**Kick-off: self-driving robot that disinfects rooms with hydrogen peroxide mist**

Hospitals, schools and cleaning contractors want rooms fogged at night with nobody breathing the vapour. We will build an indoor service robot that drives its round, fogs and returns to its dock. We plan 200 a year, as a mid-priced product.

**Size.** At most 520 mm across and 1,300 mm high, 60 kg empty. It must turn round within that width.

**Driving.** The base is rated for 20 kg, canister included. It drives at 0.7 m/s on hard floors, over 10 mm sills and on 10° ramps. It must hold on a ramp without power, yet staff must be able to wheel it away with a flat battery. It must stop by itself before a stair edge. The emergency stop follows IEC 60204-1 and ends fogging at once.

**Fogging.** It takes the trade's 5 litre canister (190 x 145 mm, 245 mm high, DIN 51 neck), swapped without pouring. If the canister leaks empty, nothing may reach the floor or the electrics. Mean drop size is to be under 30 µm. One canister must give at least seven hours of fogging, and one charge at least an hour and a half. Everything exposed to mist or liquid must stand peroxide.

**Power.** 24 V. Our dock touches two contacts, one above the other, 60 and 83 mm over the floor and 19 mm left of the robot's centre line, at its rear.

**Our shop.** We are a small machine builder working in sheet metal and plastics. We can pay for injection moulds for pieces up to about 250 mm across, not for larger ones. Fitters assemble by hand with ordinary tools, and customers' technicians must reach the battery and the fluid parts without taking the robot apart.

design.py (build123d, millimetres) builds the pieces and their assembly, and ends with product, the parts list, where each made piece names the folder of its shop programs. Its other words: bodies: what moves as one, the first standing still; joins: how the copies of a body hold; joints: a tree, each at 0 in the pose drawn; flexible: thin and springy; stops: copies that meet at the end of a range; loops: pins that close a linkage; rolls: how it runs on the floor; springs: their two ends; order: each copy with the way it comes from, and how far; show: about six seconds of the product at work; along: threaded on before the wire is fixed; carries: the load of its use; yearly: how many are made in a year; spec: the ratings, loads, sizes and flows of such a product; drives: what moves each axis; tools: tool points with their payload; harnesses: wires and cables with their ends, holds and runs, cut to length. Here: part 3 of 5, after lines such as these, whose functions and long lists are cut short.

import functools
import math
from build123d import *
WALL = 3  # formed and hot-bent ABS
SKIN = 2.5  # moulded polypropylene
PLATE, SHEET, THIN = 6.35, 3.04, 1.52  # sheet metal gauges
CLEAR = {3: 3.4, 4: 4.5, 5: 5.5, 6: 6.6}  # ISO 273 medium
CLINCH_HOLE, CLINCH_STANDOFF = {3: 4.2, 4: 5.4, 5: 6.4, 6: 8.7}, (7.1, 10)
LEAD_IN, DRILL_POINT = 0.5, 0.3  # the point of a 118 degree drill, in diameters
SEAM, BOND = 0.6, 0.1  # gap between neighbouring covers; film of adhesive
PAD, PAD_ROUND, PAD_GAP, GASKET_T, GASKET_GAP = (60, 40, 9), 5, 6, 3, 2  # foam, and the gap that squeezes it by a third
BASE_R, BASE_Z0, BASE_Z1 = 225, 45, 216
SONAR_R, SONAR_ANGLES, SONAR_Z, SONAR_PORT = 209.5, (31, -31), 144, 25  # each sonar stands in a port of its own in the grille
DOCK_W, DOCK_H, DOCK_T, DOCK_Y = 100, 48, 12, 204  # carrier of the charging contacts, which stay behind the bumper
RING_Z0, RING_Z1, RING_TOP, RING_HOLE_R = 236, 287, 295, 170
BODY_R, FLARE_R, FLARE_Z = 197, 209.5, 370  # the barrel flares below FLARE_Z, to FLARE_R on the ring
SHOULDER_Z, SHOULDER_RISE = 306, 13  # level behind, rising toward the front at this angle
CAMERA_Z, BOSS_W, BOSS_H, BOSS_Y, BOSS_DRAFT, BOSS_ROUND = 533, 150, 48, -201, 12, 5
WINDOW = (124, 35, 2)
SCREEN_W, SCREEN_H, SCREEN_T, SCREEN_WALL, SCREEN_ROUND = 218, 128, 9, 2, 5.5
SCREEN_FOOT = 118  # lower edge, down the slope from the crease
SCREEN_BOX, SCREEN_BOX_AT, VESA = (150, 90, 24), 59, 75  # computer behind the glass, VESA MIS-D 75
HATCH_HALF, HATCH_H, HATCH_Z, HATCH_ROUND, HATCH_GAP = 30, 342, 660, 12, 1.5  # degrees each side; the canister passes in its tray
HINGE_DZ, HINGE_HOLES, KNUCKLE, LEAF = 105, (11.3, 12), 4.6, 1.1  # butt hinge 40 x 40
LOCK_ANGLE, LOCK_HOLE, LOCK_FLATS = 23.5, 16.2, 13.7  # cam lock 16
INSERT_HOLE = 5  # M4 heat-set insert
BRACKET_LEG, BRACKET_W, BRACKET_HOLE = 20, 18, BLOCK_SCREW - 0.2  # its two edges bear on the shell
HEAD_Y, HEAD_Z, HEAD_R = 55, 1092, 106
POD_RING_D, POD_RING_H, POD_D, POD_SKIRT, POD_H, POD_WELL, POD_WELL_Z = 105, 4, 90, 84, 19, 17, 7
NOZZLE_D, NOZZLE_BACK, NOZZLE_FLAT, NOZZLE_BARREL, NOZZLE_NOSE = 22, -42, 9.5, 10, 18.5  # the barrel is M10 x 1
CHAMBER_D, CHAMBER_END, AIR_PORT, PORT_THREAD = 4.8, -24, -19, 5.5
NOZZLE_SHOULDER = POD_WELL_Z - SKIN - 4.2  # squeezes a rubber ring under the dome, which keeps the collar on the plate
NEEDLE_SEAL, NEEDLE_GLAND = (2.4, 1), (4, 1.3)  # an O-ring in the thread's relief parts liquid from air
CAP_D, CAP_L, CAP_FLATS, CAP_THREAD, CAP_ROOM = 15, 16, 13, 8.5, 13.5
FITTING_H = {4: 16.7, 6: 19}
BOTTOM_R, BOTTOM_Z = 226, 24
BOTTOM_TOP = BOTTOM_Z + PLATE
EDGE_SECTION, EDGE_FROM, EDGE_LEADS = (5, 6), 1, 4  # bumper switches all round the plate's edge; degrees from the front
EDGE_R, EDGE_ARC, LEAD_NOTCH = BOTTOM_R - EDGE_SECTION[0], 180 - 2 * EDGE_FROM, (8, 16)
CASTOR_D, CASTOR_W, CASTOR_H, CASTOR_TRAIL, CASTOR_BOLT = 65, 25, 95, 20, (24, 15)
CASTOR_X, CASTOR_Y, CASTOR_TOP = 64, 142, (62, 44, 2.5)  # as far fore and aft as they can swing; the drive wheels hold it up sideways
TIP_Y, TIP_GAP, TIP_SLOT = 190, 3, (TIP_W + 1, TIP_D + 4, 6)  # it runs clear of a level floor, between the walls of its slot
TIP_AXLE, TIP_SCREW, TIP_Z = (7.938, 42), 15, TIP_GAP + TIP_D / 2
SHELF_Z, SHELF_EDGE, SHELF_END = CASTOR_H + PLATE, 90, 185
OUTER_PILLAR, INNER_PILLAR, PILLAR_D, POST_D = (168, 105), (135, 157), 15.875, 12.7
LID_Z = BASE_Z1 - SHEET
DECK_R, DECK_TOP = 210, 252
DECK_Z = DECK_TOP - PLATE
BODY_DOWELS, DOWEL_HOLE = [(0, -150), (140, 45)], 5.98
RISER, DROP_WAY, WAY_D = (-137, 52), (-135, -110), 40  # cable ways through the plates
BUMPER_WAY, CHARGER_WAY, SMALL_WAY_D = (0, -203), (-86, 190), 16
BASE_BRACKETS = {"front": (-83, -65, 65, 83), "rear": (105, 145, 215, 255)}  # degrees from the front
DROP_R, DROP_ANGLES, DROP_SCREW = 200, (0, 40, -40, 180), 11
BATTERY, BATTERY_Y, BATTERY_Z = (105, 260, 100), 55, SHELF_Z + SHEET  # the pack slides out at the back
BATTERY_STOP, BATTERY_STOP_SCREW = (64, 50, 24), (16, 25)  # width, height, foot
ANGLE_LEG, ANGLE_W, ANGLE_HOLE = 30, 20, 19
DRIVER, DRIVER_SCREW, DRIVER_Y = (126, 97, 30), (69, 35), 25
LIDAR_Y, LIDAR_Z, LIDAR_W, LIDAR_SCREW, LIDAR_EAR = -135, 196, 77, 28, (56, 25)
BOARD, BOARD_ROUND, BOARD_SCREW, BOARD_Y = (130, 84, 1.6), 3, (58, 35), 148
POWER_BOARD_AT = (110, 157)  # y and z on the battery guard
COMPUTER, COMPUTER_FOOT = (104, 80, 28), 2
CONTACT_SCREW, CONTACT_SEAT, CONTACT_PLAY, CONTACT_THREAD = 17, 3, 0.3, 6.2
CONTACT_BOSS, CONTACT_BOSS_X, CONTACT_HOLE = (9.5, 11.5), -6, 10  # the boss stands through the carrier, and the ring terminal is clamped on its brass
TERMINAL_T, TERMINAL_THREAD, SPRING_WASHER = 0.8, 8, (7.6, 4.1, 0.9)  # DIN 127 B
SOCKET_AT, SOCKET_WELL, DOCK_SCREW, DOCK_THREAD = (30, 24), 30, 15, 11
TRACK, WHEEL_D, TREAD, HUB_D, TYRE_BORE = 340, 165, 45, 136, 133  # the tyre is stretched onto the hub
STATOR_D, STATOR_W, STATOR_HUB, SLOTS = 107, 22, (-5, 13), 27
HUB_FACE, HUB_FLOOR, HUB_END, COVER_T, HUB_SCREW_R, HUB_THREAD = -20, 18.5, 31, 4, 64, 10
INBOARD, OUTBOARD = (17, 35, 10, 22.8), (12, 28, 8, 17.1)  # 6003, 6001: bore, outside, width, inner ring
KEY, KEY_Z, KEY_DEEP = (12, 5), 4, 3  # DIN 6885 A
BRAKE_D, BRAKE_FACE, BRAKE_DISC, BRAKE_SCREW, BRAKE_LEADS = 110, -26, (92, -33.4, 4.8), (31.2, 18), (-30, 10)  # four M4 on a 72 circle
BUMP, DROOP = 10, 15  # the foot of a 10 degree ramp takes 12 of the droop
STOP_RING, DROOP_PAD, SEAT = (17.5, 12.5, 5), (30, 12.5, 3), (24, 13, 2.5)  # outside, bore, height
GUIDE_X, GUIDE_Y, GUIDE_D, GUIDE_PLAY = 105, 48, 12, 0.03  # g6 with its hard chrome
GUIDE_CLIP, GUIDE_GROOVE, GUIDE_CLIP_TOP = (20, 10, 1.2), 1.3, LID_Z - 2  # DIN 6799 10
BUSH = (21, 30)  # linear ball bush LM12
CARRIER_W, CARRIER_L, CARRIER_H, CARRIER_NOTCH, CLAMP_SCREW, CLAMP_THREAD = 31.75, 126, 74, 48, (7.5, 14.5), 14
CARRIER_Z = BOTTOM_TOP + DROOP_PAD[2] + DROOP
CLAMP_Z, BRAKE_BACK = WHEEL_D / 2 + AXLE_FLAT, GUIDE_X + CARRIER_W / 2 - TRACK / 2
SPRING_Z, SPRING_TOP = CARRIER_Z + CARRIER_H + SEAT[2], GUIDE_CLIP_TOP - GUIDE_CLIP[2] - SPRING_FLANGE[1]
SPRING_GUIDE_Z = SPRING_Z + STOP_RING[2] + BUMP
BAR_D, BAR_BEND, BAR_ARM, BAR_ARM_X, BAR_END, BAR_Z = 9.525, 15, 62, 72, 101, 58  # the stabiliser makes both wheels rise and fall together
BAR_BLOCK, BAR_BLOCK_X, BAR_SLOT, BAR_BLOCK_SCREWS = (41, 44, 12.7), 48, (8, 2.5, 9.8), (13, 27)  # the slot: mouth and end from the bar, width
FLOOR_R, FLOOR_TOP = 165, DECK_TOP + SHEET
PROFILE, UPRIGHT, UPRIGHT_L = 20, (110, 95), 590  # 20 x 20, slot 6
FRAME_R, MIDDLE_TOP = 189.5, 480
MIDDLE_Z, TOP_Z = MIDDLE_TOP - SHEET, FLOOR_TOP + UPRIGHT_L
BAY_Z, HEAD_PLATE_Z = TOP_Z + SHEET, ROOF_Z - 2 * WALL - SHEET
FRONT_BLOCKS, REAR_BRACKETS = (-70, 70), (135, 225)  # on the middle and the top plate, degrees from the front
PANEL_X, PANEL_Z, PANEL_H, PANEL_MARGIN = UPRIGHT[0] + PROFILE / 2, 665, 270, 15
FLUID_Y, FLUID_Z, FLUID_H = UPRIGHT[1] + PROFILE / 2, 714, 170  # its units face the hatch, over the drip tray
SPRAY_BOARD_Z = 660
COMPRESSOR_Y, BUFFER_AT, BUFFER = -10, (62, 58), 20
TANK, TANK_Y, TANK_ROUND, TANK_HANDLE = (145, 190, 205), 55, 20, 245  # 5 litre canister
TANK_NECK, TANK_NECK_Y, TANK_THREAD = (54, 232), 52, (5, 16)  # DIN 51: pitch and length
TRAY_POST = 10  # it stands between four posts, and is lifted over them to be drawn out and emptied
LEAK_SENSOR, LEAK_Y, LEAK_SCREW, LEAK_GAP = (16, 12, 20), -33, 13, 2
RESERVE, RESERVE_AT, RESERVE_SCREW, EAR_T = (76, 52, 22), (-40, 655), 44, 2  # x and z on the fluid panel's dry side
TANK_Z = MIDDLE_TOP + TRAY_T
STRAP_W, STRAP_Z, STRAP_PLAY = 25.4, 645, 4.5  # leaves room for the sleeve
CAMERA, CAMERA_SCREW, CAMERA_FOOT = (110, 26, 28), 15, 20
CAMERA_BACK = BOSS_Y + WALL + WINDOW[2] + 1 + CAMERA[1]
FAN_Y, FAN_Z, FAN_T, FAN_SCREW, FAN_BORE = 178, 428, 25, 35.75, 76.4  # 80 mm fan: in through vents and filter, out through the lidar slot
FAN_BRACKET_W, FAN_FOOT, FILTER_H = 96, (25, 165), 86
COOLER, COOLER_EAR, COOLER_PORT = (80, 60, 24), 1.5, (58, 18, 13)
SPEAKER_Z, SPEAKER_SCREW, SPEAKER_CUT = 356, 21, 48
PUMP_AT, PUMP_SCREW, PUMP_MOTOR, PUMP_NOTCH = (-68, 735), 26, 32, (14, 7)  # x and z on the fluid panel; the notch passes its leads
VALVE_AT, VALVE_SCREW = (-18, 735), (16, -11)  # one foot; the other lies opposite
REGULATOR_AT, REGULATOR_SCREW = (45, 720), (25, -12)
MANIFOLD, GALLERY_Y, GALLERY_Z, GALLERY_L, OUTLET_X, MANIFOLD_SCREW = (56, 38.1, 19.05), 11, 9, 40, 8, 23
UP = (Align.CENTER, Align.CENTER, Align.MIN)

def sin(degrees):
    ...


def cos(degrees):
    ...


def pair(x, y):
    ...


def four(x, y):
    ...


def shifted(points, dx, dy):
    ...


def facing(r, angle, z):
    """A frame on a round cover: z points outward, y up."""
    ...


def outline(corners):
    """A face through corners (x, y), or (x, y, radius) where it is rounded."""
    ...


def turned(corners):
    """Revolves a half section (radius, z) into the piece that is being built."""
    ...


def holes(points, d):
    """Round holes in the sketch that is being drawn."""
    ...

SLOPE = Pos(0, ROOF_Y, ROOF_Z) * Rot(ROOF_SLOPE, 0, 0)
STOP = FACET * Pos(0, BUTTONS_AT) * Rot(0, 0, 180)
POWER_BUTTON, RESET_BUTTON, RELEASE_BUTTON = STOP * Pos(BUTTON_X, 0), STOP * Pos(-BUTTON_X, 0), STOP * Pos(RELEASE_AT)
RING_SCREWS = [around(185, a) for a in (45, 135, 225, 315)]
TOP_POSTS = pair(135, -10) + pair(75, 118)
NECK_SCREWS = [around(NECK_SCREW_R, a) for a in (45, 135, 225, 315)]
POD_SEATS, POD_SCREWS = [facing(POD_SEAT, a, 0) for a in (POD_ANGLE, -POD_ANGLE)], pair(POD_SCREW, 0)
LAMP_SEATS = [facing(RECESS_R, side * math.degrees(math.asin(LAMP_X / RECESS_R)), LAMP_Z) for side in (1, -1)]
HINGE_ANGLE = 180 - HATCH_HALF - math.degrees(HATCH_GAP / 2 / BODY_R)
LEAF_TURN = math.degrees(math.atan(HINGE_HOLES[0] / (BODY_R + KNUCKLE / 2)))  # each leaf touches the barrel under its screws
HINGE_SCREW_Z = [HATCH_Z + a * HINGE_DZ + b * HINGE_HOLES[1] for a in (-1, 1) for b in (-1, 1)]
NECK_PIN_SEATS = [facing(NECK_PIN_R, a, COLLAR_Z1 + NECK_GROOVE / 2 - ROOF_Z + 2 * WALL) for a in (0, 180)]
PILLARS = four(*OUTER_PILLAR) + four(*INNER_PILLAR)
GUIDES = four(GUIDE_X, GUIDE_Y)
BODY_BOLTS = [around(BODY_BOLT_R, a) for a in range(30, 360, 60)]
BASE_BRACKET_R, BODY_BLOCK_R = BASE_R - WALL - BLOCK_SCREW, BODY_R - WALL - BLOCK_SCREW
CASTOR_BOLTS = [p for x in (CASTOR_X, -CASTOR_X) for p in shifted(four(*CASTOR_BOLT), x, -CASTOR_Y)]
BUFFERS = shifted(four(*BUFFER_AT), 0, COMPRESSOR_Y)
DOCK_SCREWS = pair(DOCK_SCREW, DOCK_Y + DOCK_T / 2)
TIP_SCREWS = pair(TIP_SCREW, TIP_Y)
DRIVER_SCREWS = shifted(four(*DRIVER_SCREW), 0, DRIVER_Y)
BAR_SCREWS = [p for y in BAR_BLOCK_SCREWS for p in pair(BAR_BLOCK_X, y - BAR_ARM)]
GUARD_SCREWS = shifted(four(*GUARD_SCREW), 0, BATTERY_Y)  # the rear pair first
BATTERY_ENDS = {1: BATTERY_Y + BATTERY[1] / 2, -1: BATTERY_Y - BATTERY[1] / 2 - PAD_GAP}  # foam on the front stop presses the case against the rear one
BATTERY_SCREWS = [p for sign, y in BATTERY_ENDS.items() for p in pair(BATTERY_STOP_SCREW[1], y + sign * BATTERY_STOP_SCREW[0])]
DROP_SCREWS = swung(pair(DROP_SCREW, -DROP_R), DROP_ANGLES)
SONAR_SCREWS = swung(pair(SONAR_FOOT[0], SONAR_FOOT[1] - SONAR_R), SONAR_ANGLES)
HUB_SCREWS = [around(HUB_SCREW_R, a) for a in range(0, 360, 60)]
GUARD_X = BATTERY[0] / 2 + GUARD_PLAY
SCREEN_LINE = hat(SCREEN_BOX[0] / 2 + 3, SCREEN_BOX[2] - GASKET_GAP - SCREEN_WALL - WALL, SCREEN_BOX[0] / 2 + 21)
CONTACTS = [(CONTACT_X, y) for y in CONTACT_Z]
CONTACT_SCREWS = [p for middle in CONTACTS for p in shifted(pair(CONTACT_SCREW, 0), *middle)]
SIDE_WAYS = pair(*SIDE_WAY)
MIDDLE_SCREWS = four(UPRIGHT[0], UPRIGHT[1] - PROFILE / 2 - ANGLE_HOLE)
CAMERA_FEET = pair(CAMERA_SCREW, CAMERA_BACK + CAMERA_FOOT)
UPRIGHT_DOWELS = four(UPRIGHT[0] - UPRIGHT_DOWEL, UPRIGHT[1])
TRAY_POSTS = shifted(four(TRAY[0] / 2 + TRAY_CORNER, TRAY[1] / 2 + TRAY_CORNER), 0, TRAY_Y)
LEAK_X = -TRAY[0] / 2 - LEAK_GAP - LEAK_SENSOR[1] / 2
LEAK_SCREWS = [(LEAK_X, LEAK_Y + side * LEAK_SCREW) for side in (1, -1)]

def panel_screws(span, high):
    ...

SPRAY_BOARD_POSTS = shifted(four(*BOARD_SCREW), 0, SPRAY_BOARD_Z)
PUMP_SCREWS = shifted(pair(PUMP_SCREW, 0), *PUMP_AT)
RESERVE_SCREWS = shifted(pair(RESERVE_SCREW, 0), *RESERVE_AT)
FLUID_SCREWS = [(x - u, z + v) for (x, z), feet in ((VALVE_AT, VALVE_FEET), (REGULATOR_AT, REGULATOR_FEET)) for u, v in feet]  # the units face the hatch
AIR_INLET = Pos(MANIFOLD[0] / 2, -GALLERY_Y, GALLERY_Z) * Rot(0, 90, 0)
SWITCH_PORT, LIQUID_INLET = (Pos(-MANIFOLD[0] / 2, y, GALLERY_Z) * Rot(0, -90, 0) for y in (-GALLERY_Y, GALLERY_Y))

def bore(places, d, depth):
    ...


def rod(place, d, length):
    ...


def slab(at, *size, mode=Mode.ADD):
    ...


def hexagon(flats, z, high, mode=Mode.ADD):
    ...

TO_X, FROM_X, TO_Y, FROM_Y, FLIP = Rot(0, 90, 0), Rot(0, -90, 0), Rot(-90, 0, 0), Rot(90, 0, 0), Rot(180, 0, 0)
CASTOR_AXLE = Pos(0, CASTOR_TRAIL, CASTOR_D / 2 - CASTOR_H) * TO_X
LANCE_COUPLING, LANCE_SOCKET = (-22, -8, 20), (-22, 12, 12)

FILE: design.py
def make_suction_lance():
    """Its cap lies on the canister's mouth at z = 0; coupling and socket point to -x."""
    r, deep = TANK_NECK[0] / 2, TANK_NECK[1] - 6
    with BuildPart() as lance:
        turned([(0, 0), (r, 0), (r, -TANK_THREAD[1]), (r + 3, -TANK_THREAD[1]), (r + 3, 4, 2), (0, 4)])
        rod(FLIP, 10, deep)
        rod(Pos(0, 0, -deep), 18, 14)  # foot filter
        rod(Pos(0, 0, 22 - deep), 26, 18)  # float
        for (x, y, z), d in ((LANCE_COUPLING, 14), (LANCE_SOCKET, 10)):
            rod(Pos(0, y), d + 2, z + d / 2 + 1)
            rod(Pos(0, y, z) * FROM_X, d, -x)
        rod(Pos(17, 0), 10, 7)  # membrane vent
    return lance.part


def eared_case(size, screw):
    """A moulded case with an ear for an M4 screw at each end."""
    with BuildPart() as case:
        with BuildSketch():
            RectangleRounded(*size[:2], 2)
        extrude(amount=size[2])
        with BuildSketch():
            SlotOverall(2 * screw + 10, 10)
            holes(pair(screw, 0), CLEAR[4])
        extrude(amount=EAR_T)
    return case.part


def make_leak_sensor():
    return eared_case(LEAK_SENSOR, LEAK_SCREW)


def make_reserve_battery():
    return eared_case(RESERVE, RESERVE_SCREW)


def make_fan_frame():
    """The outlet lies on z = 0."""
    with BuildPart() as frame:
        with BuildSketch():
            RectangleRounded(80, 80, 3.5)
            holes([(0, 0)], FAN_BORE)
            holes(four(FAN_SCREW, FAN_SCREW), 4.3)
        extrude(amount=FAN_T)
        Box(78, 4, 3, align=UP)
        Box(4, 78, 3, align=UP)
        rod(Pos(), 35, 3)
        rod(Pos(), 8, 18)
    return frame.part


def make_fan_rotor():
    with BuildPart() as rotor:
        turned([(4.05, 3.4), (17.5, 3.4), (17.5, 24.5, 1.5), (0, 24.5), (0, 18.05), (4.05, 18.05)])
        with Locations(*[Rot(0, 0, k * 360 / 7) * Pos(25, 0, 14) * Rot(45, 0, 0) for k in range(7)]):
            Box(22, 24, 1.2)
    return rotor.part


def make_speaker():
    with BuildPart() as speaker:
        with BuildSketch():
            RectangleRounded(52, 52, 5)
            holes(four(SPEAKER_SCREW, SPEAKER_SCREW), CLEAR[3])
            holes([(0, 0)], 44)
        extrude(amount=2)
        turned([(0, -32), (20, -32), (20, -18), (14, -18), (23.5, 0), (22, 0), (7, -11), (0, -8)])
    return speaker.part


def make_stop_body():
    with BuildPart() as body:
        turned([(0, -13), (11, -13), (11, 0), (14.75, 0), (14.75, 11, 1.2), (9.15, 11), (9.15, 5.2), (0, 5.2)])
    return body.part


def make_stop_head():
    with BuildPart() as head:
        turned([(0, 10.2), (9, 10.2), (9, 20), (20, 20, 1.5), (20, 39, 9.5), (0, 39)])
    return head.part


def make_stop_contacts():
    with BuildPart() as contacts:
        slab((0, 0, -19), 29.5, 29.5, 6)
        for x in (5, -5):
            slab((x, 0, -47), 9.7, 38, 28)
    return contacts.part


def make_push_button():
    with BuildPart() as button:
        turned([(0, -30), (8.5, -30), (8.5, -16), (9.5, -16), (9.5, 0), (11, 0), (10, 2), (7.5, 2), (7.25, 1), (7, 2.3), (0, 2.3)])
        for x in (4.75, -4.75):
            slab((x, 0, -37), 0.5, 2.8, 7)
    return button.part


def make_hinge_leaf(fixed):
    """The back lies on z = 0, the screws on x = 0."""
    pin, side = HINGE_HOLES[0], 1 if fixed else -1
    with BuildPart() as leaf:
        slab((side * (pin - 11.3), 0, 0), 17.4, 40, LEAF)
        for y, length in ((-20, 13.2), (6.8, 13.2)) if fixed else ((-6.7, 13.4),):
            rod(Pos(side * pin, y, KNUCKLE / 2) * TO_Y, KNUCKLE, length)
            slab((side * (pin - 2), y + length / 2, 0), 3, length, LEAF)
        with Locations(Pos(side * pin, 0, KNUCKLE / 2) * TO_Y):
            Cylinder(1.2 if fixed else 1.25, 40, mode=Mode.ADD if fixed else Mode.SUBTRACT)
        bore([Pos(0, y, LEAF) for y in (HINGE_HOLES[1], -HINGE_HOLES[1])], 3.3, LEAF)
    return leaf.part


def make_lock_barrel():
    with BuildPart() as barrel_:
        with BuildSketch():
            Circle(8)
            Rectangle(17, LOCK_FLATS - 0.2, mode=Mode.INTERSECT)
        extrude(amount=-9)
        Cone(9.5, 8.5, 2, align=UP)
        Hole(5.55)
    return barrel_.part


def make_lock_plug():
    with BuildPart() as plug:
        turned([(0, -9.1), (5.5, -9.1), (5.5, 2.05), (6.5, 2.05), (6.5, 3), (0, 3)])
        slab((0, 0, -11.6), 6, 6, 2.5)
        slab((0, 0, -5), 1.6, 6.5, 8, mode=Mode.SUBTRACT)  # keyway
    return plug.part


def make_lock_cam():
    with BuildPart() as cam:
        with BuildSketch(Plane.XY.offset(-9.1)):
            with Locations((13.75, 0)):
                SlotOverall(40.5, 13)
            Rectangle(6, 6, mode=Mode.SUBTRACT)
        extrude(amount=-2)
    return cam.part


def make_fitting(tube_d):
    with BuildPart() as fitting:
        hexagon(tube_d + 6, 0, 4)
        rod(Pos(), tube_d + 5.6, FITTING_H[tube_d])
        rod(FLIP, 5, 4)
        Hole(1.25)
    return fitting.part


def make_o_ring(inside, cord):
    with BuildPart() as ring:
        Torus((inside + cord) / 2, cord / 2)
    return ring.part


def make_bushing(d, panel):
    r, lip = d / 2, d / 2 + 2.5
    with BuildPart() as bushing:
        turned([(r - 3, 2, 1), (lip, 2), (lip, 0), (r - 0.05, 0), (r - 0.05, -panel), (lip, -panel), (lip, -panel - 2), (r - 3, -panel - 2, 1)])
    return bushing.part


def make_cable_bush():
    r = SMALL_WAY_D / 2
    with BuildPart() as bush:
        turned([(r - 2, 1.5, 1), (r + 1.5, 1.5), (r + 1.5, 0), (r, 0), (r, -7), (r - LEAD_IN, -8), (r - 2, -8, 1)])
    return bush.part


def make_tie_mount():
    """The bundle runs along x."""
    with BuildPart() as mount:
        Box(19, 19, 1.5, align=UP)
        Box(10, 6, 4.5, align=UP)
        slab((0, 0, 1.5), 5, 6, 1.8, mode=Mode.SUBTRACT)
    return mount.part


# ---- Fasteners

def make_screw(standard, d, length):
    with BuildPart() as screw:
        if standard == "ISO7380":
            r, h, key = {3: (2.85, 1.65, 2), 4: (3.8, 2.2, 2.5), 5: (4.75, 2.75, 3), 6: (5.25, 3.3, 4)}[d]
            head = [(r, 0), (r, 0.25 * h), (0.8 * r, 0.7 * h), (0.5 * r, h)]
        elif standard == "ISO7380-2":
            r, h, key = {5: (5.9, 2.75, 3), 6: (6.8, 3.3, 4)}[d]
            head = [(r, 0), (r, 0.35 * h), (0.75 * r, 0.35 * h), (0.6 * r, 0.75 * h), (0.4 * r, h)]
        elif standard == "ISO4762":
            r, h, key = {4: (3.5, 4, 3), 6: (5, 6, 5)}[d]
            head = [(r, 0), (r, 0.9 * h), (0.9 * r, h)]
        else:
            r, h, key = 0.95 * d, 0.8 * d, 0.6 * d
            head = [(r, 0), (r, 0.55 * h), (0.65 * r, h)]
        turned([(0, -length), (0.39 * d, -length), (d / 2, 0.12 * d - length), (d / 2, 0), *head, (0, h)])
        hexagon(key, 0.4 * h, h, Mode.SUBTRACT)
    return screw.part


def make_nut(d, flats, high):
    with BuildPart() as nut:
        hexagon(flats, 0, high)
        Hole(d / 2)
    return nut.part


def make_clinch_nut(d):
    body, high = {3: (6.3, 1.5), 4: (7.9, 2), 5: (8.7, 2), 6: (11, 4)}[d]
    with BuildPart() as nut:
        turned([(d / 2, -0.9), (CLINCH_HOLE[d] / 2, -0.9), (CLINCH_HOLE[d] / 2, 0), (body / 2, 0), (body / 2, high), (d / 2, high)])
    return nut.part

def make_insert():
    with BuildPart() as insert:
        turned([(2, 0), (INSERT_HOLE / 2, 0), (INSERT_HOLE / 2, -8), (2, -8)])
    return insert.part


def make_slot_nut():
    """The groove runs along x; a sprung ball on its floor keeps the nut where it is put."""
    with BuildPart() as nut:
        extrude(Plane.YZ.offset(-4) * outline([(-5, 0), (-5, -1.8), (-3.8, -3.1), (3.8, -3.1), (5, -1.8), (5, 0)]), 12, (1, 0, 0))
        slab((2, 0, 0), 12, 5.8, 1.3)
        with Locations((5.5, 0, -2.9)):
            Sphere(1.5)
        Hole(2.5)
    return nut.part


def make_standoff(length):
    with BuildPart() as standoff:
        hexagon(7, 0, length)
        rod(FLIP, 4, 8)
        bore([Pos(0, 0, length)], 4, 8)
    return standoff.part


def make_dowel(d, length):
    with BuildPart() as dowel:
        Cylinder(d / 2, length, align=UP)
        chamfer(dowel.edges().filter_by(GeomType.CIRCLE), d / 10)
    return dowel.part


# ======================================================================== where each copy stands

PLACES, SCREWS = {}, {}


def copies(piece, *places):
    """Notes where further copies of a piece stand, and gives their names."""
    known = PLACES.setdefault(piece, [])
    known += places
    return [f"{piece}-{k + 1}" for k in range(len(known) - len(places), len(known))]


def place_of(copy):
    piece, _, number = copy.rpartition("-")
    return PLACES[piece][int(number) - 1]


def at(points, z=0, turn=Pos(), on=Pos()):
    return [on * Pos(x, y, z) * turn for x, y in points]


def screws(d, length, places, standard="ISO7380"):
    piece = {"ISO7380": "Button screw M", "ISO4762": "Cap screw M", "ISO7380-2": "Flanged screw M", "TAPPING": "Tapping screw "}[standard] + f"{d}x{length}"
    SCREWS[piece] = standard, d, length
    return copies(piece, *places)


JOINS = []


def join(kind, some, others):
    """Joins each copy to its partner, or all to one."""
    JOINS.extend([a, b, kind] for a, b in zip(some, others * len(some) if len(others) == 1 else others))
    return some


def clinched(d, places, sheet):
    return join("press", copies(f"Clinch nut M{d}", *places), sheet)


def tie_mounts(carrier, *places):
    return join("glue", copies("Tie mount", *places), carrier)


def shell_blocks(shell, z):
    """Blocks bonded into the front shell, on the plate's face at z; their inserts; the screws through the plate."""
    seats = [Rot(0, 0, a) * Pos(0, -BODY_BLOCK_R, z) for a in FRONT_BLOCKS]
    blocks = join("glue", copies("Shell block", *seats), shell)
    inserts = join("press", copies("Threaded insert", *[s * FLIP for s in seats]), blocks)  # knurled and set hot
    return blocks, inserts, screws(4, 10, [s * Pos(0, 0, -SHEET) * FLIP for s in seats])


def shell_brackets(z, r=BODY_BLOCK_R, angles=REAR_BRACKETS, turn=Pos(), screw=8):
    """The steps that fit a shell's brackets on the plate whose face lies at z."""
    steps = []
    for angle in angles:
        seat = Rot(0, 0, angle) * Pos(0, -r - BRACKET_HOLE, z) * Rot(0, 0, 90) * turn
        bracket = copies("Shell bracket", seat)
        nuts = clinched(4, [seat * Pos(BRACKET_HOLE, 0, THIN), seat * Pos(THIN, 0, BRACKET_HOLE) * TO_X], bracket)
        steps += group(bracket[0].lower(), put(bracket) + drive(nuts), way(seat), 30) + fasten(screws(4, screw, [seat * Pos(BRACKET_HOLE, 0, -SHEET) * FLIP]))
    return steps


def lap_strips(shell, r, spots):
    return join("glue", copies("Lap strip", *[Rot(0, 0, a) * Pos(0, BODY_R - r, z) for a, z in spots]), shell)


# ---- Steps of the order of assembly

ABOVE, BELOW, FRONT, BACK = (0, 0, 1), (0, 0, -1), (0, -1, 0), (0, 1, 0)


def spot(place, x=0, y=0, z=0):
    return [round(v, 3) for v in (place * Pos(x, y, z)).position]


def way(place, x=0, y=0, z=1):
    return [round(v, 5) + 0.0 for v in (place * Pos(x, y, z)).position - place.position]


def put(names, side=None, travel=60):
    return [{"put": names, "from": list(side), "travel": travel} if side else {"put": names}]


def drive(names, travel=16, sign=1):
    """Copies that go in along their own axes: one step for each direction."""
    ways = {}
    for name in names:
        ways.setdefault(tuple(way(place_of(name), z=sign)), []).append(name)
    return [step for side, some in ways.items() for step in put(some, side, travel)]


def fasten(names):
    return drive(names, max(SCREWS[name.rpartition("-")[0]][2] for name in names) + 2)


def put_inside(names, way_out, **more):
    """Copies that are brought in between other pieces; way_out(x, y) gives the moves from a copy's place into the open."""
    return [{"put": [name], "path": way_out(*spot(place_of(name))[:2]), **more} for name in names]


def group(name, steps, side, travel=100):
    return [{"group": name, "steps": steps}] + put(["@" + name], side, travel)


# ---- Bottom plate, bumper, drive wheels and suspension

bottom_plate = copies("Bottom plate", Pos(0, 0, BOTTOM_Z))
bumper_switches = join("glue", copies("Bumper switch", *[Pos(0, 0, BOTTOM_Z) * Rot(0, 0, a) for a in (EDGE_FROM, -EDGE_FROM - EDGE_ARC)]), bottom_plate)
bumper = copies("Bumper", Pos())
join("glue", bumper_switches, bumper)
BODIES, JOINTS, DRIVES, STOPS, SPRINGS = {"frame": bottom_plate}, [], [], [], []
DRIVER_SEAT = Pos(0, DRIVER_Y, BOTTOM_TOP)
driver = copies("Motor driver", DRIVER_SEAT)
floor_ties = tie_mounts(bottom_plate, Pos(0, -186, BOTTOM_TOP) * Rot(0, 0, 90))
motor_ties = tie_mounts(driver, *at(pair(38, 0), DRIVER[2] - 2, Rot(0, 0, 90), DRIVER_SEAT))
ORDER = (put(bottom_plate) + put(bumper_switches[:1], (1, 0, 0)) + put(bumper_switches[1:], (-1, 0, 0)) + drive(bumper, 40)
         + drive(driver, 60) + fasten(screws(4, 8, at(DRIVER_SCREWS, BOTTOM_TOP + 3))) + drive(floor_ties + motor_ties))
TIP_SEAT = Pos(0, TIP_Y) * facing(0, 90, TIP_Z)
BODIES["anti-tip wheel"] = copies("Anti-tip wheel", TIP_SEAT)
JOINTS += [{"name": "anti-tip roll", "type": "hinge", "on": "frame", "moves": "anti-tip wheel", "at": spot(TIP_SEAT), "axis": [1, 0, 0]}]
ORDER += (group("anti-tip", put(copies("Anti-tip axle", TIP_SEAT)) + drive(BODIES["anti-tip wheel"], 30), BELOW, 30)
          + fasten(screws(4, 12, at(TIP_SCREWS, BOTTOM_TOP))))
SIDES = {"left": 1, "right": -1}
HUBS = {side: facing(TRACK / 2, 90 * sign, WHEEL_D / 2) for side, sign in SIDES.items()}
stabiliser = copies("Stabiliser", Pos(0, 0, BAR_Z))
running_gear, springing = put(stabiliser), []

for side, sign in SIDES.items():
    hub, out, inward = HUBS[side], (sign, 0, 0), (-sign, 0, 0)
    guides = [(sign * GUIDE_X, y) for y in (GUIDE_Y, -GUIDE_Y)]
    axle = copies("Axle", hub)
    key = copies("Stator key", hub * Pos(0, INBOARD[0] / 2 - KEY_DEEP, KEY_Z) * TO_Y * Rot(0, 0, 90))
    stator = copies("Stator", hub) + copies("Winding", hub) + copies("Hall board", hub * Pos(0, 0, -STATOR_W / 2) * FLIP)
    join("glue", stator[2:], stator[:1])
    circlip = copies("Circlip", hub * Pos(0, 0, STATOR_HUB[1] + 0.05))
    inboard = [copies(f"Inboard bearing {ring} ring", hub * Pos(0, 0, HUB_FACE - INBOARD[2]))[0] for ring in ("inner", "outer")]
    outboard = [copies(f"Outboard bearing {ring} ring", hub * Pos(0, 0, HUB_FLOOR))[0] for ring in ("inner", "outer")]
    shell, cover = copies("Hub shell", hub), copies("Hub cover", hub)
    magnets, tyre = join("glue", copies("Magnet ring", hub), shell), join("glue", copies("Tyre", hub), shell)
    code_ring = join("glue", copies("Code ring", hub * Pos(0, 0, HUB_FACE + 2)), cover)
    cover_screws = screws(4, 12, at(HUB_SCREWS, HUB_FACE - COVER_T, FLIP, hub))
    join("press", [inboard[1], outboard[1]], cover + shell)
    carrier = copies("Wheel carrier", Rot(0, 0, 90 - 90 * sign) * Pos(GUIDE_X, 0, CARRIER_Z))
    bushes = join("glue", copies("Guide bush", *at(guides, CARRIER_Z + CARRIER_H - BUSH[1] / 2), *at(guides, CARRIER_Z + BUSH[1] / 2, FLIP)), carrier)
    bushes += join("press", copies("Stabiliser bush", hub * Pos(0, BAR_Z - WHEEL_D / 2, BRAKE_BACK - CARRIER_W) * FLIP), carrier)
    brake = copies("Brake body", hub) + copies("Brake disc", hub)
    brake_screws = screws(4, 40, at(four(*BRAKE_SCREW), BRAKE_BACK - CARRIER_W, FLIP, hub), "ISO4762")
    clamp = copies("Axle clamp", Pos(sign * GUIDE_X, 0, CLAMP_Z))
    clamp_screws = screws(6, 16, at(four(*CLAMP_SCREW), PLATE, on=place_of(clamp[0])), "ISO4762")
    posts = copies("Guide post", *at(guides, BOTTOM_TOP))
    seats = copies("Spring seat", *at(guides, SPRING_Z - SEAT[2]))
    lower = join("glue", copies("Droop pad", *at(guides, BOTTOM_TOP)), bottom_plate)
    upper = join("glue", copies("Stop ring", *at(guides, SPRING_Z)), seats)
    damper = copies("Damper body", Pos(sign * GUIDE_X, 0, LID_Z)) + copies("Damper rod", Pos(sign * GUIDE_X, 0, CLAMP_Z + PLATE))
    springs, sleeves = copies("Suspension spring", *at(guides, SPRING_Z)), copies("Spring guide", *at(guides, SPRING_GUIDE_Z))

    BODIES[f"{side} carrier"] = carrier + bushes + brake[:1] + brake_screws + clamp + clamp_screws + damper[1:] + seats + upper + axle + key + stator + circlip + inboard[:1] + outboard[:1]
    BODIES[f"{side} hub"] = shell + cover + magnets + tyre + code_ring + cover_screws + brake[1:] + inboard[1:] + outboard[1:]
    JOINTS += [{"name": f"{side} suspension", "type": "slide", "on": "frame", "moves": f"{side} carrier", "at": [*guides[0], CLAMP_Z], "axis": ABOVE,
                "range": [-DROOP, BUMP]},  # the wheels drop only where the floor falls away
               {"name": f"{side} wheel", "type": "hinge", "on": f"{side} carrier", "moves": f"{side} hub", "at": spot(hub), "axis": [1, 0, 0]}]
    STOPS += [{"joint": f"{side} suspension", "at": -DROOP, "between": carrier + lower[:1]},
              {"joint": f"{side} suspension", "at": BUMP, "between": [upper[0], sleeves[0]]}]
    SPRINGS += [{"copy": s, "from": ["frame", [*g, SPRING_TOP]], "to": [f"{side} carrier", [*g, SPRING_Z]]} for s, g in zip(springs, guides)]
    DRIVES += [{"joint": f"{side} wheel", "by": [stator[0], magnets[0]], "rated": 5, "peak": 12, "speed": 490, "brake": True}]  # 0.7 m/s

    motor = (put(axle) + drive(key) + put(stator, out) + put(circlip, out, 20)
             + group(f"{side} rotor", put(shell) + put(outboard, inward) + put(magnets, inward) + put(tyre, out), out, 70)
             + group(f"{side} cover", put(cover) + put(inboard, out) + put(code_ring, out), inward, 80) + fasten(cover_screws))
    running_gear += group(f"{side} drive", put(carrier) + drive(bushes, 35) + put(brake, out) + fasten(brake_screws)
                          + group(f"{side} motor", motor, out, 70) + drive(clamp, 40) + fasten(clamp_screws), out, 30)
    ORDER += drive(posts) + fasten(screws(5, 12, at(guides, BOTTOM_Z, FLIP), "ISO7380-2")) + drive(lower, 190)
    springing += (drive(damper, 40) + drive(seats, 100) + drive(upper, 100) + drive(springs, 100) + drive(sleeves, 100)
                  + put(copies("Guide clip", *at(guides, GUIDE_CLIP_TOP - GUIDE_CLIP[2])), (-1, 0, 0), 25))

blocks = copies("Stabiliser block", *at(pair(BAR_BLOCK_X, -BAR_ARM), BOTTOM_TOP, Plane.YZ.offset(-BAR_BLOCK[2] / 2).location))
BODIES["stabiliser"] = stabiliser
BAR_RANGE = [round(math.degrees(math.asin(travel / BAR_ARM)), 2) for travel in (-DROOP, BUMP)]
JOINTS += [{"name": "stabiliser", "type": "hinge", "on": "left carrier", "moves": "stabiliser", "at": [BAR_END - 5, 0, BAR_Z], "axis": [1, 0, 0], "range": BAR_RANGE}]
STOPS += [stop | {"joint": "stabiliser", "at": angle} for stop, angle in zip(STOPS, BAR_RANGE)]  # the left carrier's stops end its swing
LOOPS = [{"between": ["right carrier", "stabiliser"], "at": [5 - BAR_END, 0, BAR_Z], "axis": [1, 0, 0]},
         {"between": ["frame", "stabiliser"], "type": "slot", "at": [BAR_BLOCK_X, -BAR_ARM, BAR_Z], "axis": [1, 0, 0], "along": BACK}]
ORDER += (group("running gear", running_gear + put(blocks, BACK, 20), ABOVE, 220)
          + fasten(screws(4, 50, at(BAR_SCREWS, BOTTOM_TOP + BAR_BLOCK[1]), "ISO4762")) + springing)
DRIVER_WIRED = ORDER[-1]["put"][-1]

# ---- Castor plates, with what they carry

DOCK = facing(DOCK_Y, 180, CASTOR_H - DOCK_H)
pillars = []
for end, turn, cable_way in (("front", Pos(), BUMPER_WAY), ("rear", Rot(0, 0, 180), CHARGER_WAY)):
    shelf = copies("Castor plate", turn * Pos(0, 0, CASTOR_H))
    steps = put(shelf) + drive(join("press", copies("Cable bush", Pos(*cable_way, SHELF_Z)), shelf))
    for side, sign in SIDES.items():
        name, seat = f"{end} {side} castor", Pos(sign * CASTOR_X, CASTOR_Y * (1 if end == "rear" else -1), CASTOR_H)
        BODIES[f"{name} fork"], BODIES[f"{name} wheel"] = copies("Castor fork", seat), copies("Castor wheel", seat * CASTOR_AXLE)
        JOINTS += [{"name": f"{name} swivel", "type": "hinge", "on": "frame", "moves": f"{name} fork", "at": spot(seat, z=-8), "axis": ABOVE},
                   {"name": f"{name} roll", "type": "hinge", "on": f"{name} fork", "moves": f"{name} wheel", "at": spot(seat * CASTOR_AXLE), "axis": [1, 0, 0]}]
        steps += put(copies("Castor top", seat) + BODIES[f"{name} fork"] + BODIES[f"{name} wheel"], BELOW)
    steps += fasten(screws(6, 8, at(CASTOR_BOLTS, CASTOR_H - CASTOR_TOP[2], FLIP, turn)))
    if end == "rear":
        contacts = copies("Charging contact", *at(CONTACTS, DOCK_T - CONTACT_SEAT, on=DOCK))
        terminals = [place_of(contact) * Pos(CONTACT_BOSS_X, 0, -CONTACT_BOSS[1] - TERMINAL_T) * FLIP for contact in contacts]
        steps += group("contacts", put(copies("Contact carrier", DOCK)) + drive(contacts, 20) + fasten(screws(4, 14, at(CONTACT_SCREWS, 0, FLIP, DOCK)))
                       + drive(copies("Spring washer M4", *terminals)) + fasten(screws(4, 8, [t * Pos(0, 0, SPRING_WASHER[2]) for t in terminals]))
                       + put(copies("Charging socket", DOCK * Pos(SOCKET_AT)), FRONT) + drive(copies("Panel nut M16", DOCK * Pos(*SOCKET_AT, WALL))), BELOW)
        charger_ties = tie_mounts(shelf, Pos(-54, 190, CASTOR_H) * FLIP)
        steps += fasten(screws(4, 16, at(DOCK_SCREWS, SHELF_Z))) + drive(charger_ties)
    spots = [p for p in PILLARS if (p[1] > 0) == (end == "rear")]
    pillars += copies("Pillar", *at(spots, SHELF_Z))
    ORDER += (drive(copies("Castor spacer", *at(spots, BOTTOM_TOP))) + fasten(screws(6, 12, at(spots, BOTTOM_Z, FLIP), "ISO7380-2"))
              + group(f"{end} castors", steps, ABOVE, 220) + drive(pillars[-4:]))

# ---- Battery tray and guard, with the power board

GUARD_WALL = facing(GUARD_X, -90, 0)  # the inner face of the right wall: z points out of it, x forward
POWER_BOARD = GUARD_WALL * Pos(-POWER_BOARD_AT[0], POWER_BOARD_AT[1], CLINCH_STANDOFF[1]) * Rot(0, 0, 180)
battery_tray, guard = copies("Battery tray", Pos(0, 0, SHELF_Z)), copies("Battery guard", Pos(0, BATTERY_Y, BATTERY_Z))
tray_ties = tie_mounts(battery_tray, Pos(-62, 78, SHELF_Z) * FLIP, Pos(48, -56, SHELF_Z) * Rot(0, 0, -35) * FLIP)
trunk_ties = tie_mounts(guard, *at([(-15, 146), (62, 146)], THIN, on=GUARD_WALL))


def board_on(piece, place):
    return drive(copies(piece, place), 40) + fasten(screws(4, 8, at(four(*BOARD_SCREW), BOARD[2], on=place)))


def mount_board(piece, place, standoff):
    return drive(copies(f"Standoff M4x{standoff}", *at(four(*BOARD_SCREW), -standoff, on=place))) + board_on(piece, place)


def battery_stop(sign, points):
    seat = Pos(0, BATTERY_ENDS[sign], BATTERY_Z) * Rot(0, 0, 90 * sign)
    stop = copies("Battery stop", seat)
    steps = put(stop, (0, sign, 0), 40) + fasten(screws(5, 12, at(points, BATTERY_Z + SHEET)))
    if sign < 0:
        steps += drive(join("glue", copies("Foam pad", seat * Pos(0, 0, BATTERY_STOP[1] - PAD[1] / 2 - 1) * FROM_X * Rot(0, 0, 90)), stop))
    return steps


ORDER += (group("battery tray", put(battery_tray) + drive(clinched(4, at(GUARD_SCREWS[2:], SHELF_Z, FLIP), battery_tray) + tray_ties), ABOVE, 130)
          + battery_stop(-1, BATTERY_SCREWS[2:])
          + group("battery guard", put(guard) + drive(join("press", copies("Clinch standoff", *at(four(*BOARD_SCREW), -CLINCH_STANDOFF[1], on=POWER_BOARD)), guard), sign=-1)
                  + board_on("Power board", POWER_BOARD) + drive(trunk_ties), ABOVE, 130)
          + fasten(screws(4, 10, at(GUARD_SCREWS, BATTERY_Z + THIN))))

# ---- Sonars, computer and sensor board; the battery

SONAR_SEATS = [facing(SONAR_R, a, SONAR_Z) for a in SONAR_ANGLES]
SENSOR_BOARD = Pos(0, -BOARD_Y, SHELF_Z + COMPUTER_FOOT + 40)
computer = copies("Computer", Pos(0, -BOARD_Y, SHELF_Z))
bumper_ties = tie_mounts(computer, Pos(0, -COMPUTER[1] / 2 - BOARD_Y, SHELF_Z + 13) * FROM_Y * Rot(0, 0, 90))
ORDER += (drive(copies("Sonar bracket", *[Rot(0, 0, a) * Pos(0, -SONAR_R, SHELF_Z) * Rot(0, 0, 90) for a in SONAR_ANGLES]))
          + fasten(screws(4, 6, at(SONAR_SCREWS, SHELF_Z + THIN)))
          + drive(copies("Sonar", *SONAR_SEATS)) + drive(copies("Panel nut M16", *[s * Pos(0, 0, -THIN) * FLIP for s in SONAR_SEATS]))
          + drive(computer, 150) + drive(bumper_ties)
          + mount_board("Sensor board", SENSOR_BOARD, 40))
BASE_WIRED = ORDER[-1]["put"][-1]
ORDER += put(copies("Battery", Pos(0, BATTERY_Y, BATTERY_Z)), BACK, 300) + battery_stop(1, BATTERY_SCREWS[:2])

# ---- Lidar plate, deck, ring and shoulder

lidar_plate, deck = copies("Lidar plate", Pos(0, 0, LID_Z)), copies("Deck", Pos(0, 0, DECK_Z))
lidar_bracket = copies("Lidar bracket", Pos(0, LIDAR_Y, LID_Z) * FLIP)
lidar = copies("Lidar base", Pos(0, LIDAR_Y, LIDAR_Z)) + copies("Lidar rotor", Pos(0, LIDAR_Y, BASE_Z1))
LIDAR_EARS = shifted(four(*LIDAR_EAR), 0, LIDAR_Y)
BODIES["lidar rotor"] = lidar[1:]
JOINTS += [{"name": "lidar", "type": "hinge", "on": "frame", "moves": "lidar rotor", "at": [0, LIDAR_Y, BASE_Z1], "axis": ABOVE}]
DRIVES += [{"joint": "lidar", "by": lidar, "rated": 0.01, "peak": 0.02, "speed": 3600}]
upper_ring = copies("Upper ring", Pos())
drop_sensors = copies("Drop sensor", *[Rot(0, 0, a) * Pos(0, -DROP_R, DECK_Z) for a in DROP_ANGLES])
deck_ties = tie_mounts(deck, *[Rot(0, 0, a) * Pos(0, -182, DECK_Z) * FLIP for a in (20, -20, -78, -112, -155)])
lid_ties = tie_mounts(lidar_plate, Pos(RISER[0], -40, LID_Z) * Rot(0, 0, 90) * FLIP)  # keeps the camera's cable off springs and tyre
ORDER += (group("lid", put(lidar_plate) + drive(clinched(4, at(LIDAR_EARS, BASE_Z1), lidar_plate) + copies("Grommet", *at([RISER, DROP_WAY], BASE_Z1)) + lid_ties)
                + shell_brackets(LID_Z, BASE_BRACKET_R, sum(BASE_BRACKETS.values(), ()), FLIP, 10)
                + group("lidar", put(lidar_bracket) + put(lidar, ABOVE)
                        + fasten(screws(3, 6, at(shifted(four(LIDAR_SCREW, LIDAR_SCREW), 0, LIDAR_Y), LIDAR_Z - THIN, FLIP))), BELOW)
                + fasten(screws(4, 8, at(LIDAR_EARS, LID_Z - THIN, FLIP))), ABOVE)
          + fasten(screws(5, 12, at(GUIDES + pair(GUIDE_X, 0), BASE_Z1), "ISO7380-2") + screws(6, 12, at(four(*INNER_PILLAR), BASE_Z1)))
          + drive(copies("Slot post", *at(four(*OUTER_PILLAR), BASE_Z1)))
          + group("deck", put(deck) + drive(clinched(6, at(BODY_BOLTS, DECK_Z, FLIP), deck))
                  + drive(join("press", copies("Dowel", *at(BODY_DOWELS, DECK_Z)), deck) + copies("Deck grommet", Pos(*RISER, DECK_TOP))
                          + copies("Standoff M4x40", *at(RING_SCREWS, DECK_TOP)))
                  + put(drop_sensors, BELOW) + fasten(screws(3, 8, at(DROP_SCREWS, DECK_Z - 2, FLIP))) + drive(deck_ties), ABOVE)
          + fasten(screws(6, 50, at(four(*OUTER_PILLAR), DECK_TOP), "ISO4762")))
DECK_ON = {"after": ORDER[-1]["put"][-1]}
ORDER += drive(upper_ring, 80) + fasten(screws(4, 8, at(RING_SCREWS, RING_TOP))) + drive(join("glue", copies("Shoulder", Pos()), upper_ring), 40)

# ---- Body frame and equipment

ELECTRIC, FLUID = facing(PANEL_X, -90, 0), facing(FLUID_Y, 0, 0)  # the uprights' outer faces
PUMP, VALVE, REGULATOR = (FLUID * Pos(place) * Rot(0, 180, 0) for place in (PUMP_AT, VALVE_AT, REGULATOR_AT))
SPRAY_BOARD = ELECTRIC * Pos(0, SPRAY_BOARD_Z, SHEET + 10)
COMPRESSOR = Pos(0, COMPRESSOR_Y, FLOOR_TOP + BUFFER)
FAN, SPEAKER = Pos(0, FAN_Y - FAN_T, FAN_Z) * TO_Y, Pos(0, FAN_Y + THIN, SPEAKER_Z) * TO_Y
CAMERA_SEAT = facing(-CAMERA_BACK, 0, CAMERA_Z)
LANCE, BLOCK_SEAT = Pos(0, TANK_Y + TANK_NECK_Y, TANK_Z + TANK_NECK[1]), Pos(0, HEAD_Y, TOP_Z - MANIFOLD[2])  # the manifold hangs over the tray

floor_plate, middle_plate, top_plate = copies("Floor plate", Pos(0, 0, DECK_TOP)), copies("Middle plate", Pos(0, 0, MIDDLE_Z)), copies("Top plate", Pos(0, 0, TOP_Z))
uprights = copies("Upright", *at(four(*UPRIGHT), FLOOR_TOP))
LEDGES = [Pos(x, y - math.copysign(PROFILE / 2, y), MIDDLE_Z) * Rot(0, 0, -math.copysign(90, y)) * FLIP for x, y in four(*UPRIGHT)]
electric_panel, fluid_panel = copies("Electric panel", ELECTRIC * Pos(0, PANEL_Z)), copies("Fluid panel", FLUID * Pos(0, FLUID_Z))
fan_bracket = copies("Fan bracket", Pos(0, FAN_Y + THIN, MIDDLE_Z) * Rot(0, 0, -90) * FLIP)
camera_bracket = copies("Camera bracket", Pos(0, CAMERA_BACK, MIDDLE_TOP) * Rot(0, 0, 90))
strap = copies("Tank strap", Pos(0, FLUID_Y + THIN, STRAP_Z) * FROM_Y)
fan = copies("Fan frame", FAN) + copies("Fan rotor", FAN)
BODIES["fan rotor"] = fan[1:]
JOINTS += [{"name": "fan", "type": "hinge", "on": "frame", "moves": "fan rotor", "at": spot(FAN, z=10), "axis": BACK}]
DRIVES += [{"joint": "fan", "by": fan, "rated": 0.005, "peak": 0.01, "speed": 18000}]
air_inlet, liquid_inlet = copies("Push-in fitting 6", BLOCK_SEAT * AIR_INLET), copies("Push-in fitting 4", BLOCK_SEAT * LIQUID_INLET)
air_switch = copies("Pressure switch", BLOCK_SEAT * SWITCH_PORT)
air_outlets, liquid_outlets = (copies("Push-in fitting 4", *at(pair(OUTLET_X, y), MANIFOLD[2], on=BLOCK_SEAT)) for y in (-GALLERY_Y, GALLERY_Y))
panel_ties = tie_mounts(electric_panel, *at([(x, 555) for x in (-40, -10, 20)] + [(x, 785) for x in (-40, -10, 20, 50)] + [(50, 555)], SHEET, Rot(0, 0, 90), ELECTRIC))
middle_ties = tie_mounts(middle_plate, Pos(-88, -4, MIDDLE_Z) * FLIP, Pos(-62, 105, MIDDLE_Z) * Rot(0, 0, 60) * FLIP)
fan_ties = tie_mounts(fan[:1], FAN * Pos(-40, 20, 12.5) * FROM_X * Rot(0, 0, 90))
bay_ties = tie_mounts(top_plate, Pos(-85, 68, BAY_Z) * Rot(0, 0, 40), Pos(-85, 14, BAY_Z) * Rot(0, 0, -20))
ceiling_ties = tie_mounts(top_plate, *[Pos(x, y, TOP_Z) * Rot(0, 0, a) * FLIP for x, y, a in ((-88, -20, 0), (-90, 116, 90), (-50, -125, 0), (-42, -70, 90), (72, -12, 70))])
hose_ties = tie_mounts(electric_panel, ELECTRIC * Pos(-20, 725) * FLIP)
air_ties = tie_mounts(uprights[:1], Pos(PANEL_X, UPRIGHT[1], 415) * TO_X * Rot(0, 0, 90))
camera_ties = tie_mounts(middle_plate, Pos(-140, -55, MIDDLE_TOP) * Rot(0, 0, 90))


def in_slots(seats, t=SHEET, length=8):
    """Slot nuts in the uprights, and the screws through a sheet into them; each seat lies on a face, x along its slot."""
    return copies("Slot nut", *[s * Pos(0, 0, -1.6) for s in seats]), screws(5, length, [s * Pos(0, 0, t) for s in seats])


ledges = []
for ledge in LEDGES:
    bracket = copies("Angle bracket", ledge)
    ledges += (group(bracket[0].lower(), put(bracket) + drive(clinched(5, [ledge * Pos(SHEET, 0, ANGLE_HOLE) * TO_X], bracket)), way(ledge, 1, 0, 0), 30)
               + fasten(screws(5, 30, [ledge * Pos(-PROFILE, 0, ANGLE_HOLE) * FROM_X], "ISO7380-2")))
panel_nuts, panel_bolts = in_slots(at(panel_screws(UPRIGHT[1], PANEL_H), 0, Rot(0, 0, 90), place_of(electric_panel[0]))
                                   + at(panel_screws(UPRIGHT[0], FLUID_H), 0, Rot(0, 0, 90), place_of(fluid_panel[0])))
strap_nuts, strap_screws = in_slots(at(pair(UPRIGHT[0], 0), 0, Rot(0, 0, 90), facing(FLUID_Y, 180, STRAP_Z)), THIN, 6)
middle = (put(middle_plate) + drive(clinched(5, at(MIDDLE_SCREWS, MIDDLE_TOP), middle_plate) + clinched(4, at(TRAY_POSTS + LEAK_SCREWS, MIDDLE_Z, FLIP), middle_plate))
          + drive(copies("Grommet", *at(SIDE_WAYS, MIDDLE_TOP)) + middle_ties + camera_ties) + shell_brackets(MIDDLE_TOP)
          + group("fan", put(fan_bracket) + drive(clinched(4, at(pair(*FAN_FOOT), MIDDLE_Z - THIN, FLIP) + at(four(FAN_SCREW, FAN_SCREW), FAN_T + THIN, on=FAN), fan_bracket)
                                                  + clinched(3, at(four(SPEAKER_SCREW, SPEAKER_SCREW), -THIN, FLIP, SPEAKER), fan_bracket))
                  + put(fan, FRONT) + drive(copies("Aftercooler", FAN * FLIP)) + fasten(screws(4, 30, at(four(FAN_SCREW, FAN_SCREW), -COOLER_EAR, FLIP, FAN)))
                  + drive(fan_ties) + put(join("glue", copies("Filter mat", Pos(0, 0, FAN_Z)), fan_bracket), BACK)
                  + drive(copies("Speaker", SPEAKER), 40) + fasten(screws(3, 6, at(four(SPEAKER_SCREW, SPEAKER_SCREW), 2, on=SPEAKER))), BELOW)
          + fasten(screws(4, 8, at(pair(*FAN_FOOT), MIDDLE_TOP)))
          + group("camera", put(camera_bracket) + drive(clinched(4, at(CAMERA_FEET, MIDDLE_TOP + THIN), camera_bracket)) + drive(copies("Depth camera", CAMERA_SEAT))
                  + fasten(screws(3, 6, at(pair(CAMERA_SCREW, 0), -THIN, FLIP, CAMERA_SEAT))), ABOVE)
          + fasten(screws(4, 8, at(CAMERA_FEET, MIDDLE_Z, FLIP)))
          + drive(copies(f"Standoff M4x{TRAY_POST}", *at(TRAY_POSTS, MIDDLE_TOP)) + copies("Leak sensor", Pos(LEAK_X, LEAK_Y, MIDDLE_TOP) * Rot(0, 0, 90)))
          + fasten(screws(4, 8, at(LEAK_SCREWS, MIDDLE_TOP + EAR_T))))
fluid = (put(fluid_panel) + drive(clinched(3, at(PUMP_SCREWS, SHEET, on=FLUID), fluid_panel) + clinched(4, at(FLUID_SCREWS, SHEET, on=FLUID) + at(RESERVE_SCREWS, 0, FLIP, FLUID), fluid_panel))
         + drive(copies("Dosing pump", PUMP) + copies("Shut-off valve", VALVE) + copies("Filter regulator", REGULATOR) + copies("Reserve battery", FLUID * Pos(*RESERVE_AT, SHEET)), 60)
         + fasten(screws(3, 8, at(pair(PUMP_SCREW, 0), 2.5, on=PUMP)) + screws(4, 8, at(FLUID_SCREWS, -EAR_T, FLIP, FLUID) + at(RESERVE_SCREWS, SHEET + EAR_T, on=FLUID))))
electric = put(electric_panel) + drive(clinched(4, at(SPRAY_BOARD_POSTS, 0, FLIP, ELECTRIC), electric_panel)) + mount_board("Spray board", SPRAY_BOARD, 10) + drive(panel_ties + hose_ties)
bay = (put(top_plate) + drive(clinched(4, at(pair(MANIFOLD_SCREW, HEAD_Y), BAY_Z), top_plate) + copies("Grommet", *at(SIDE_WAYS, BAY_Z)) + bay_ties + ceiling_ties)
       + shell_brackets(BAY_Z) + group("manifold", put(copies("Manifold", BLOCK_SEAT)) + drive(air_inlet + air_switch + liquid_inlet + air_outlets + liquid_outlets), BELOW)
       + fasten(screws(4, 25, at(pair(MANIFOLD_SCREW, 0), 0, FLIP, BLOCK_SEAT)))
       + drive(copies("Top post", *at(TOP_POSTS, BAY_Z))) + fasten(screws(4, 12, at(TOP_POSTS, TOP_Z, FLIP))))
frame = (put(floor_plate) + drive(join("press", copies("Dowel", *at(UPRIGHT_DOWELS, DECK_TOP)), floor_plate))
         + drive(copies("Rubber buffer", *at(BUFFERS, FLOOR_TOP))) + fasten(screws(6, 8, at(BUFFERS, DECK_TOP, FLIP)))
         + drive(copies("Compressor", COMPRESSOR)) + fasten(screws(6, 8, at(BUFFERS, FLOOR_TOP + BUFFER + 3)))
         + drive(uprights) + fasten(screws(5, 12, at(four(*UPRIGHT), DECK_TOP, FLIP))) + ledges
         + group("middle", middle, ABOVE, 480) + fasten(screws(5, 10, at(MIDDLE_SCREWS, MIDDLE_Z - SHEET, FLIP)))
         + drive(air_ties) + put(panel_nuts + strap_nuts, ABOVE, 320) + group("fluid panel", fluid, FRONT) + group("electric panel", electric, (-1, 0, 0)) + fasten(panel_bolts)
         + put(strap, BACK, 150) + fasten(strap_screws)
         + group("top plate", bay, ABOVE) + fasten(screws(5, 12, at(four(*UPRIGHT), BAY_Z))))
ORDER += (group("body frame", frame, ABOVE, 120)
          + put_inside(screws(6, 16, at(BODY_BOLTS, FLOOR_TOP)), lambda x, y: [[0, 0, 80 if y > 0 else 120], [x, y, 0]]))
BODY_WIRED = ORDER[-1]["put"][-1]

# ---- Body shells and hatch

front_shell, rear_shell, hatch = copies("Body front shell", Pos()), copies("Body rear shell", Pos()), copies("Hatch", Pos(0, 0, HATCH_Z) * Rot(0, 0, 180))

front_low, front_high = (shell_blocks(front_shell, z) for z in (MIDDLE_TOP, BAY_Z))
LOCK = facing(BODY_R, 180 + LOCK_ANGLE, HATCH_Z)
BEHIND = Pos(0, 0, -WALL) * FLIP
stop_button = copies("Stop button body", STOP) + copies("Stop button head", STOP)
lock = copies("Lock barrel", LOCK) + copies("Lock plug", LOCK)
lock_nut = copies("Panel nut M16", LOCK * Pos(0, 0, -0.25) * BEHIND * Rot(0, 0, 30))
hatch_stop = lap_strips(rear_shell, BODY_R - BOND, [(180 + HATCH_HALF + 1.5, HATCH_Z)])
leaves = {}
for kind, sign in (("fixed", -1), ("moving", 1)):
    seats = [facing(BODY_R, HINGE_ANGLE + sign * LEAF_TURN, z) for z in HINGE_SCREW_Z]
    leaves[kind] = (copies(f"Hinge {kind} leaf", *[facing(BODY_R, HINGE_ANGLE + sign * LEAF_TURN, HATCH_Z + dz) for dz in (-HINGE_DZ, HINGE_DZ)]),
                    screws(3, 8, [s * Pos(0, 0, LEAF) for s in seats]), copies("Nut M3", *[s * BEHIND for s in seats]))
BODIES |= {"hatch": hatch + sum(leaves["moving"], []) + lock[:1] + lock_nut, "lock plug": lock[1:], "stop head": stop_button[1:]}
JOINTS += [{"name": "hatch", "type": "hinge", "on": "frame", "moves": "hatch", "at": spot(place_of(leaves["fixed"][0][0]), HINGE_HOLES[0], 0, KNUCKLE / 2),
            "axis": BELOW, "range": [0, 180], "after": {"lock": 90}, "holds_by": "hand"},
           {"name": "lock", "type": "hinge", "on": "hatch", "moves": "lock plug", "at": spot(LOCK), "axis": way(LOCK), "range": [0, 90], "holds_by": lock},
           {"name": "stop button", "type": "slide", "on": "frame", "moves": "stop head", "at": spot(STOP), "axis": way(STOP, z=-1), "range": [0, 5], "holds_by": stop_button}]
STOPS += [{"joint": "hatch", "at": 0, "between": hatch + hatch_stop}]


def from_inside(strips):
    return [step for s in strips for step in put([s], way(place_of(s), 0, 1, 0), 20)]


def bonded_in(fixings, strips, side):
    return put([b for f in fixings for b in f[0]], side, 30) + drive([i for f in fixings for i in f[1]], 10) + from_inside(strips)


front = (put(front_shell) + bonded_in([front_low, front_high], lap_strips(front_shell, BODY_R, [(a, z) for a in (90, -90) for z in (405, 800)]), BACK)
         + put(join("glue", copies("Camera window", facing(-BOSS_Y - WALL - WINDOW[2], 0, CAMERA_Z)), front_shell), BACK)
         + drive(copies("Status lamp", *LAMP_SEATS)) + drive(copies("Panel nut M8", *[s * Pos(0, 0, -0.05) * BEHIND * Rot(0, 0, 30) for s in LAMP_SEATS])))
rear = (put(rear_shell) + from_inside(lap_strips(rear_shell, BODY_R, [(90, 660), (-90, 660)]) + hatch_stop)
        + put(hatch, BACK) + [step for hinge in zip(leaves["fixed"][0], leaves["moving"][0]) for step in put(list(hinge), way(facing(0, HINGE_ANGLE, 0)))]
        + fasten(leaves["fixed"][1] + leaves["moving"][1]) + drive(leaves["fixed"][2] + leaves["moving"][2])
        + put(lock, way(LOCK)) + drive(lock_nut) + drive(copies("Lock cam", LOCK), 20, -1))
BODIES["lock plug"] += ["Lock cam-1"]
ORDER += (group("front shell", front, (0, -cos(SHOULDER_RISE), sin(SHOULDER_RISE)), 220)
          + put_inside(front_low[2] + front_high[2], lambda x, y: [[0, 0, -14], [math.copysign(150, x) - x, 45, 0], [0, 350, 0]]))

# ---- Top, buttons and head

HEAD = Pos(0, HEAD_Y, HEAD_Z)
PODS = [HEAD * seat for seat in POD_SEATS]
SCREEN, SCREEN_BACK = SLOPE * Pos(0, SCREEN_H / 2 - SCREEN_FOOT), SLOPE * Pos(0, -SCREEN_BOX_AT, -WALL) * FLIP
rim, neck = copies("Top rim", Pos()), copies("Neck", Pos(0, HEAD_Y, HEAD_PLATE_Z + SHEET))
head_front, head_rear = copies("Head front", HEAD), copies("Head rear", HEAD)
neck_pins = join("press", copies("Neck pin", *[place_of(neck[0]) * seat for seat in NECK_PIN_SEATS]), neck)
top_cover = join("glue", copies("Top cover", Pos()), rim)
housing = join("glue", copies("Screen housing", SCREEN), top_cover)
UNDER_TOP = Pos(0, 0, -2 * WALL) * FLIP
top = (put(rim) + put(top_cover, ABOVE) + drive(housing) + drive(join("glue", copies("Screen gasket", SCREEN * Pos(0, 0, SCREEN_WALL)), housing))
       + drive(copies("Screen", SCREEN * Pos(0, 0, SCREEN_WALL + GASKET_GAP)), 40) + drive(copies("Screen bracket", SCREEN_BACK), 30)
       + fasten(screws(4, 8, at(four(VESA / 2, VESA / 2), SCREEN_LINE[2][1] + THIN, on=SCREEN_BACK)))
       + put(stop_button, way(STOP)) + drive(copies("Stop button nut", STOP * UNDER_TOP)) + drive(copies("Stop button contacts", STOP), 60, -1)
       + drive(copies("Power button", POWER_BUTTON) + copies("Reset button", RESET_BUTTON) + copies("Release button", RELEASE_BUTTON), 45)
       + drive(copies("Panel nut M19", POWER_BUTTON * UNDER_TOP, RESET_BUTTON * UNDER_TOP, RELEASE_BUTTON * UNDER_TOP), 45)
       + drive(neck) + drive(neck_pins) + put(copies("Head plate", Pos(0, 0, HEAD_PLATE_Z)), BELOW) + fasten(screws(4, 12, at(shifted(NECK_SCREWS, 0, HEAD_Y), HEAD_PLATE_Z, FLIP))))
face, air_ports, liquid_ports = put(head_front), [], []
for side, pod in zip(SIDES, PODS):
    nozzle = copies("Nozzle body", pod)
    needle = put(copies("Nozzle needle", pod)) + drive(copies("Needle seal", pod * Pos(0, 0, CHAMBER_END - NEEDLE_GLAND[1] / 2) * FLIP))
    air_ports += copies("Push-in fitting 4", pod * Pos(0, -NOZZLE_FLAT, AIR_PORT) * FROM_Y)
    liquid_ports += copies("Push-in fitting 4", pod * Pos(0, 0, NOZZLE_BACK) * FLIP)
    face += (group(f"{side} nozzle", put(nozzle) + group(f"{side} needle", needle, way(pod), 60) + drive(copies("Nozzle plate", pod * Pos(0, 0, -SKIN - THIN)), 45, -1)
                   + drive([air_ports[-1], liquid_ports[-1]]), way(pod, z=-1), 28)
             + drive(copies("Stop ring", pod * Pos(0, 0, NOZZLE_SHOULDER)), 30) + drive(copies("Pod ring", pod), 30) + drive(copies("Pod dome", pod), 30)
             + fasten(screws(4.2, 13, at(POD_SCREWS, -SKIN - THIN, FLIP, pod), "TAPPING"))
             + drive(copies("O-ring", pod * Pos(0, 0, (NOZZLE_NOSE + POD_WELL_Z + CAP_ROOM) / 2))) + drive(copies("Air cap", pod * Pos(0, 0, POD_WELL_Z))))
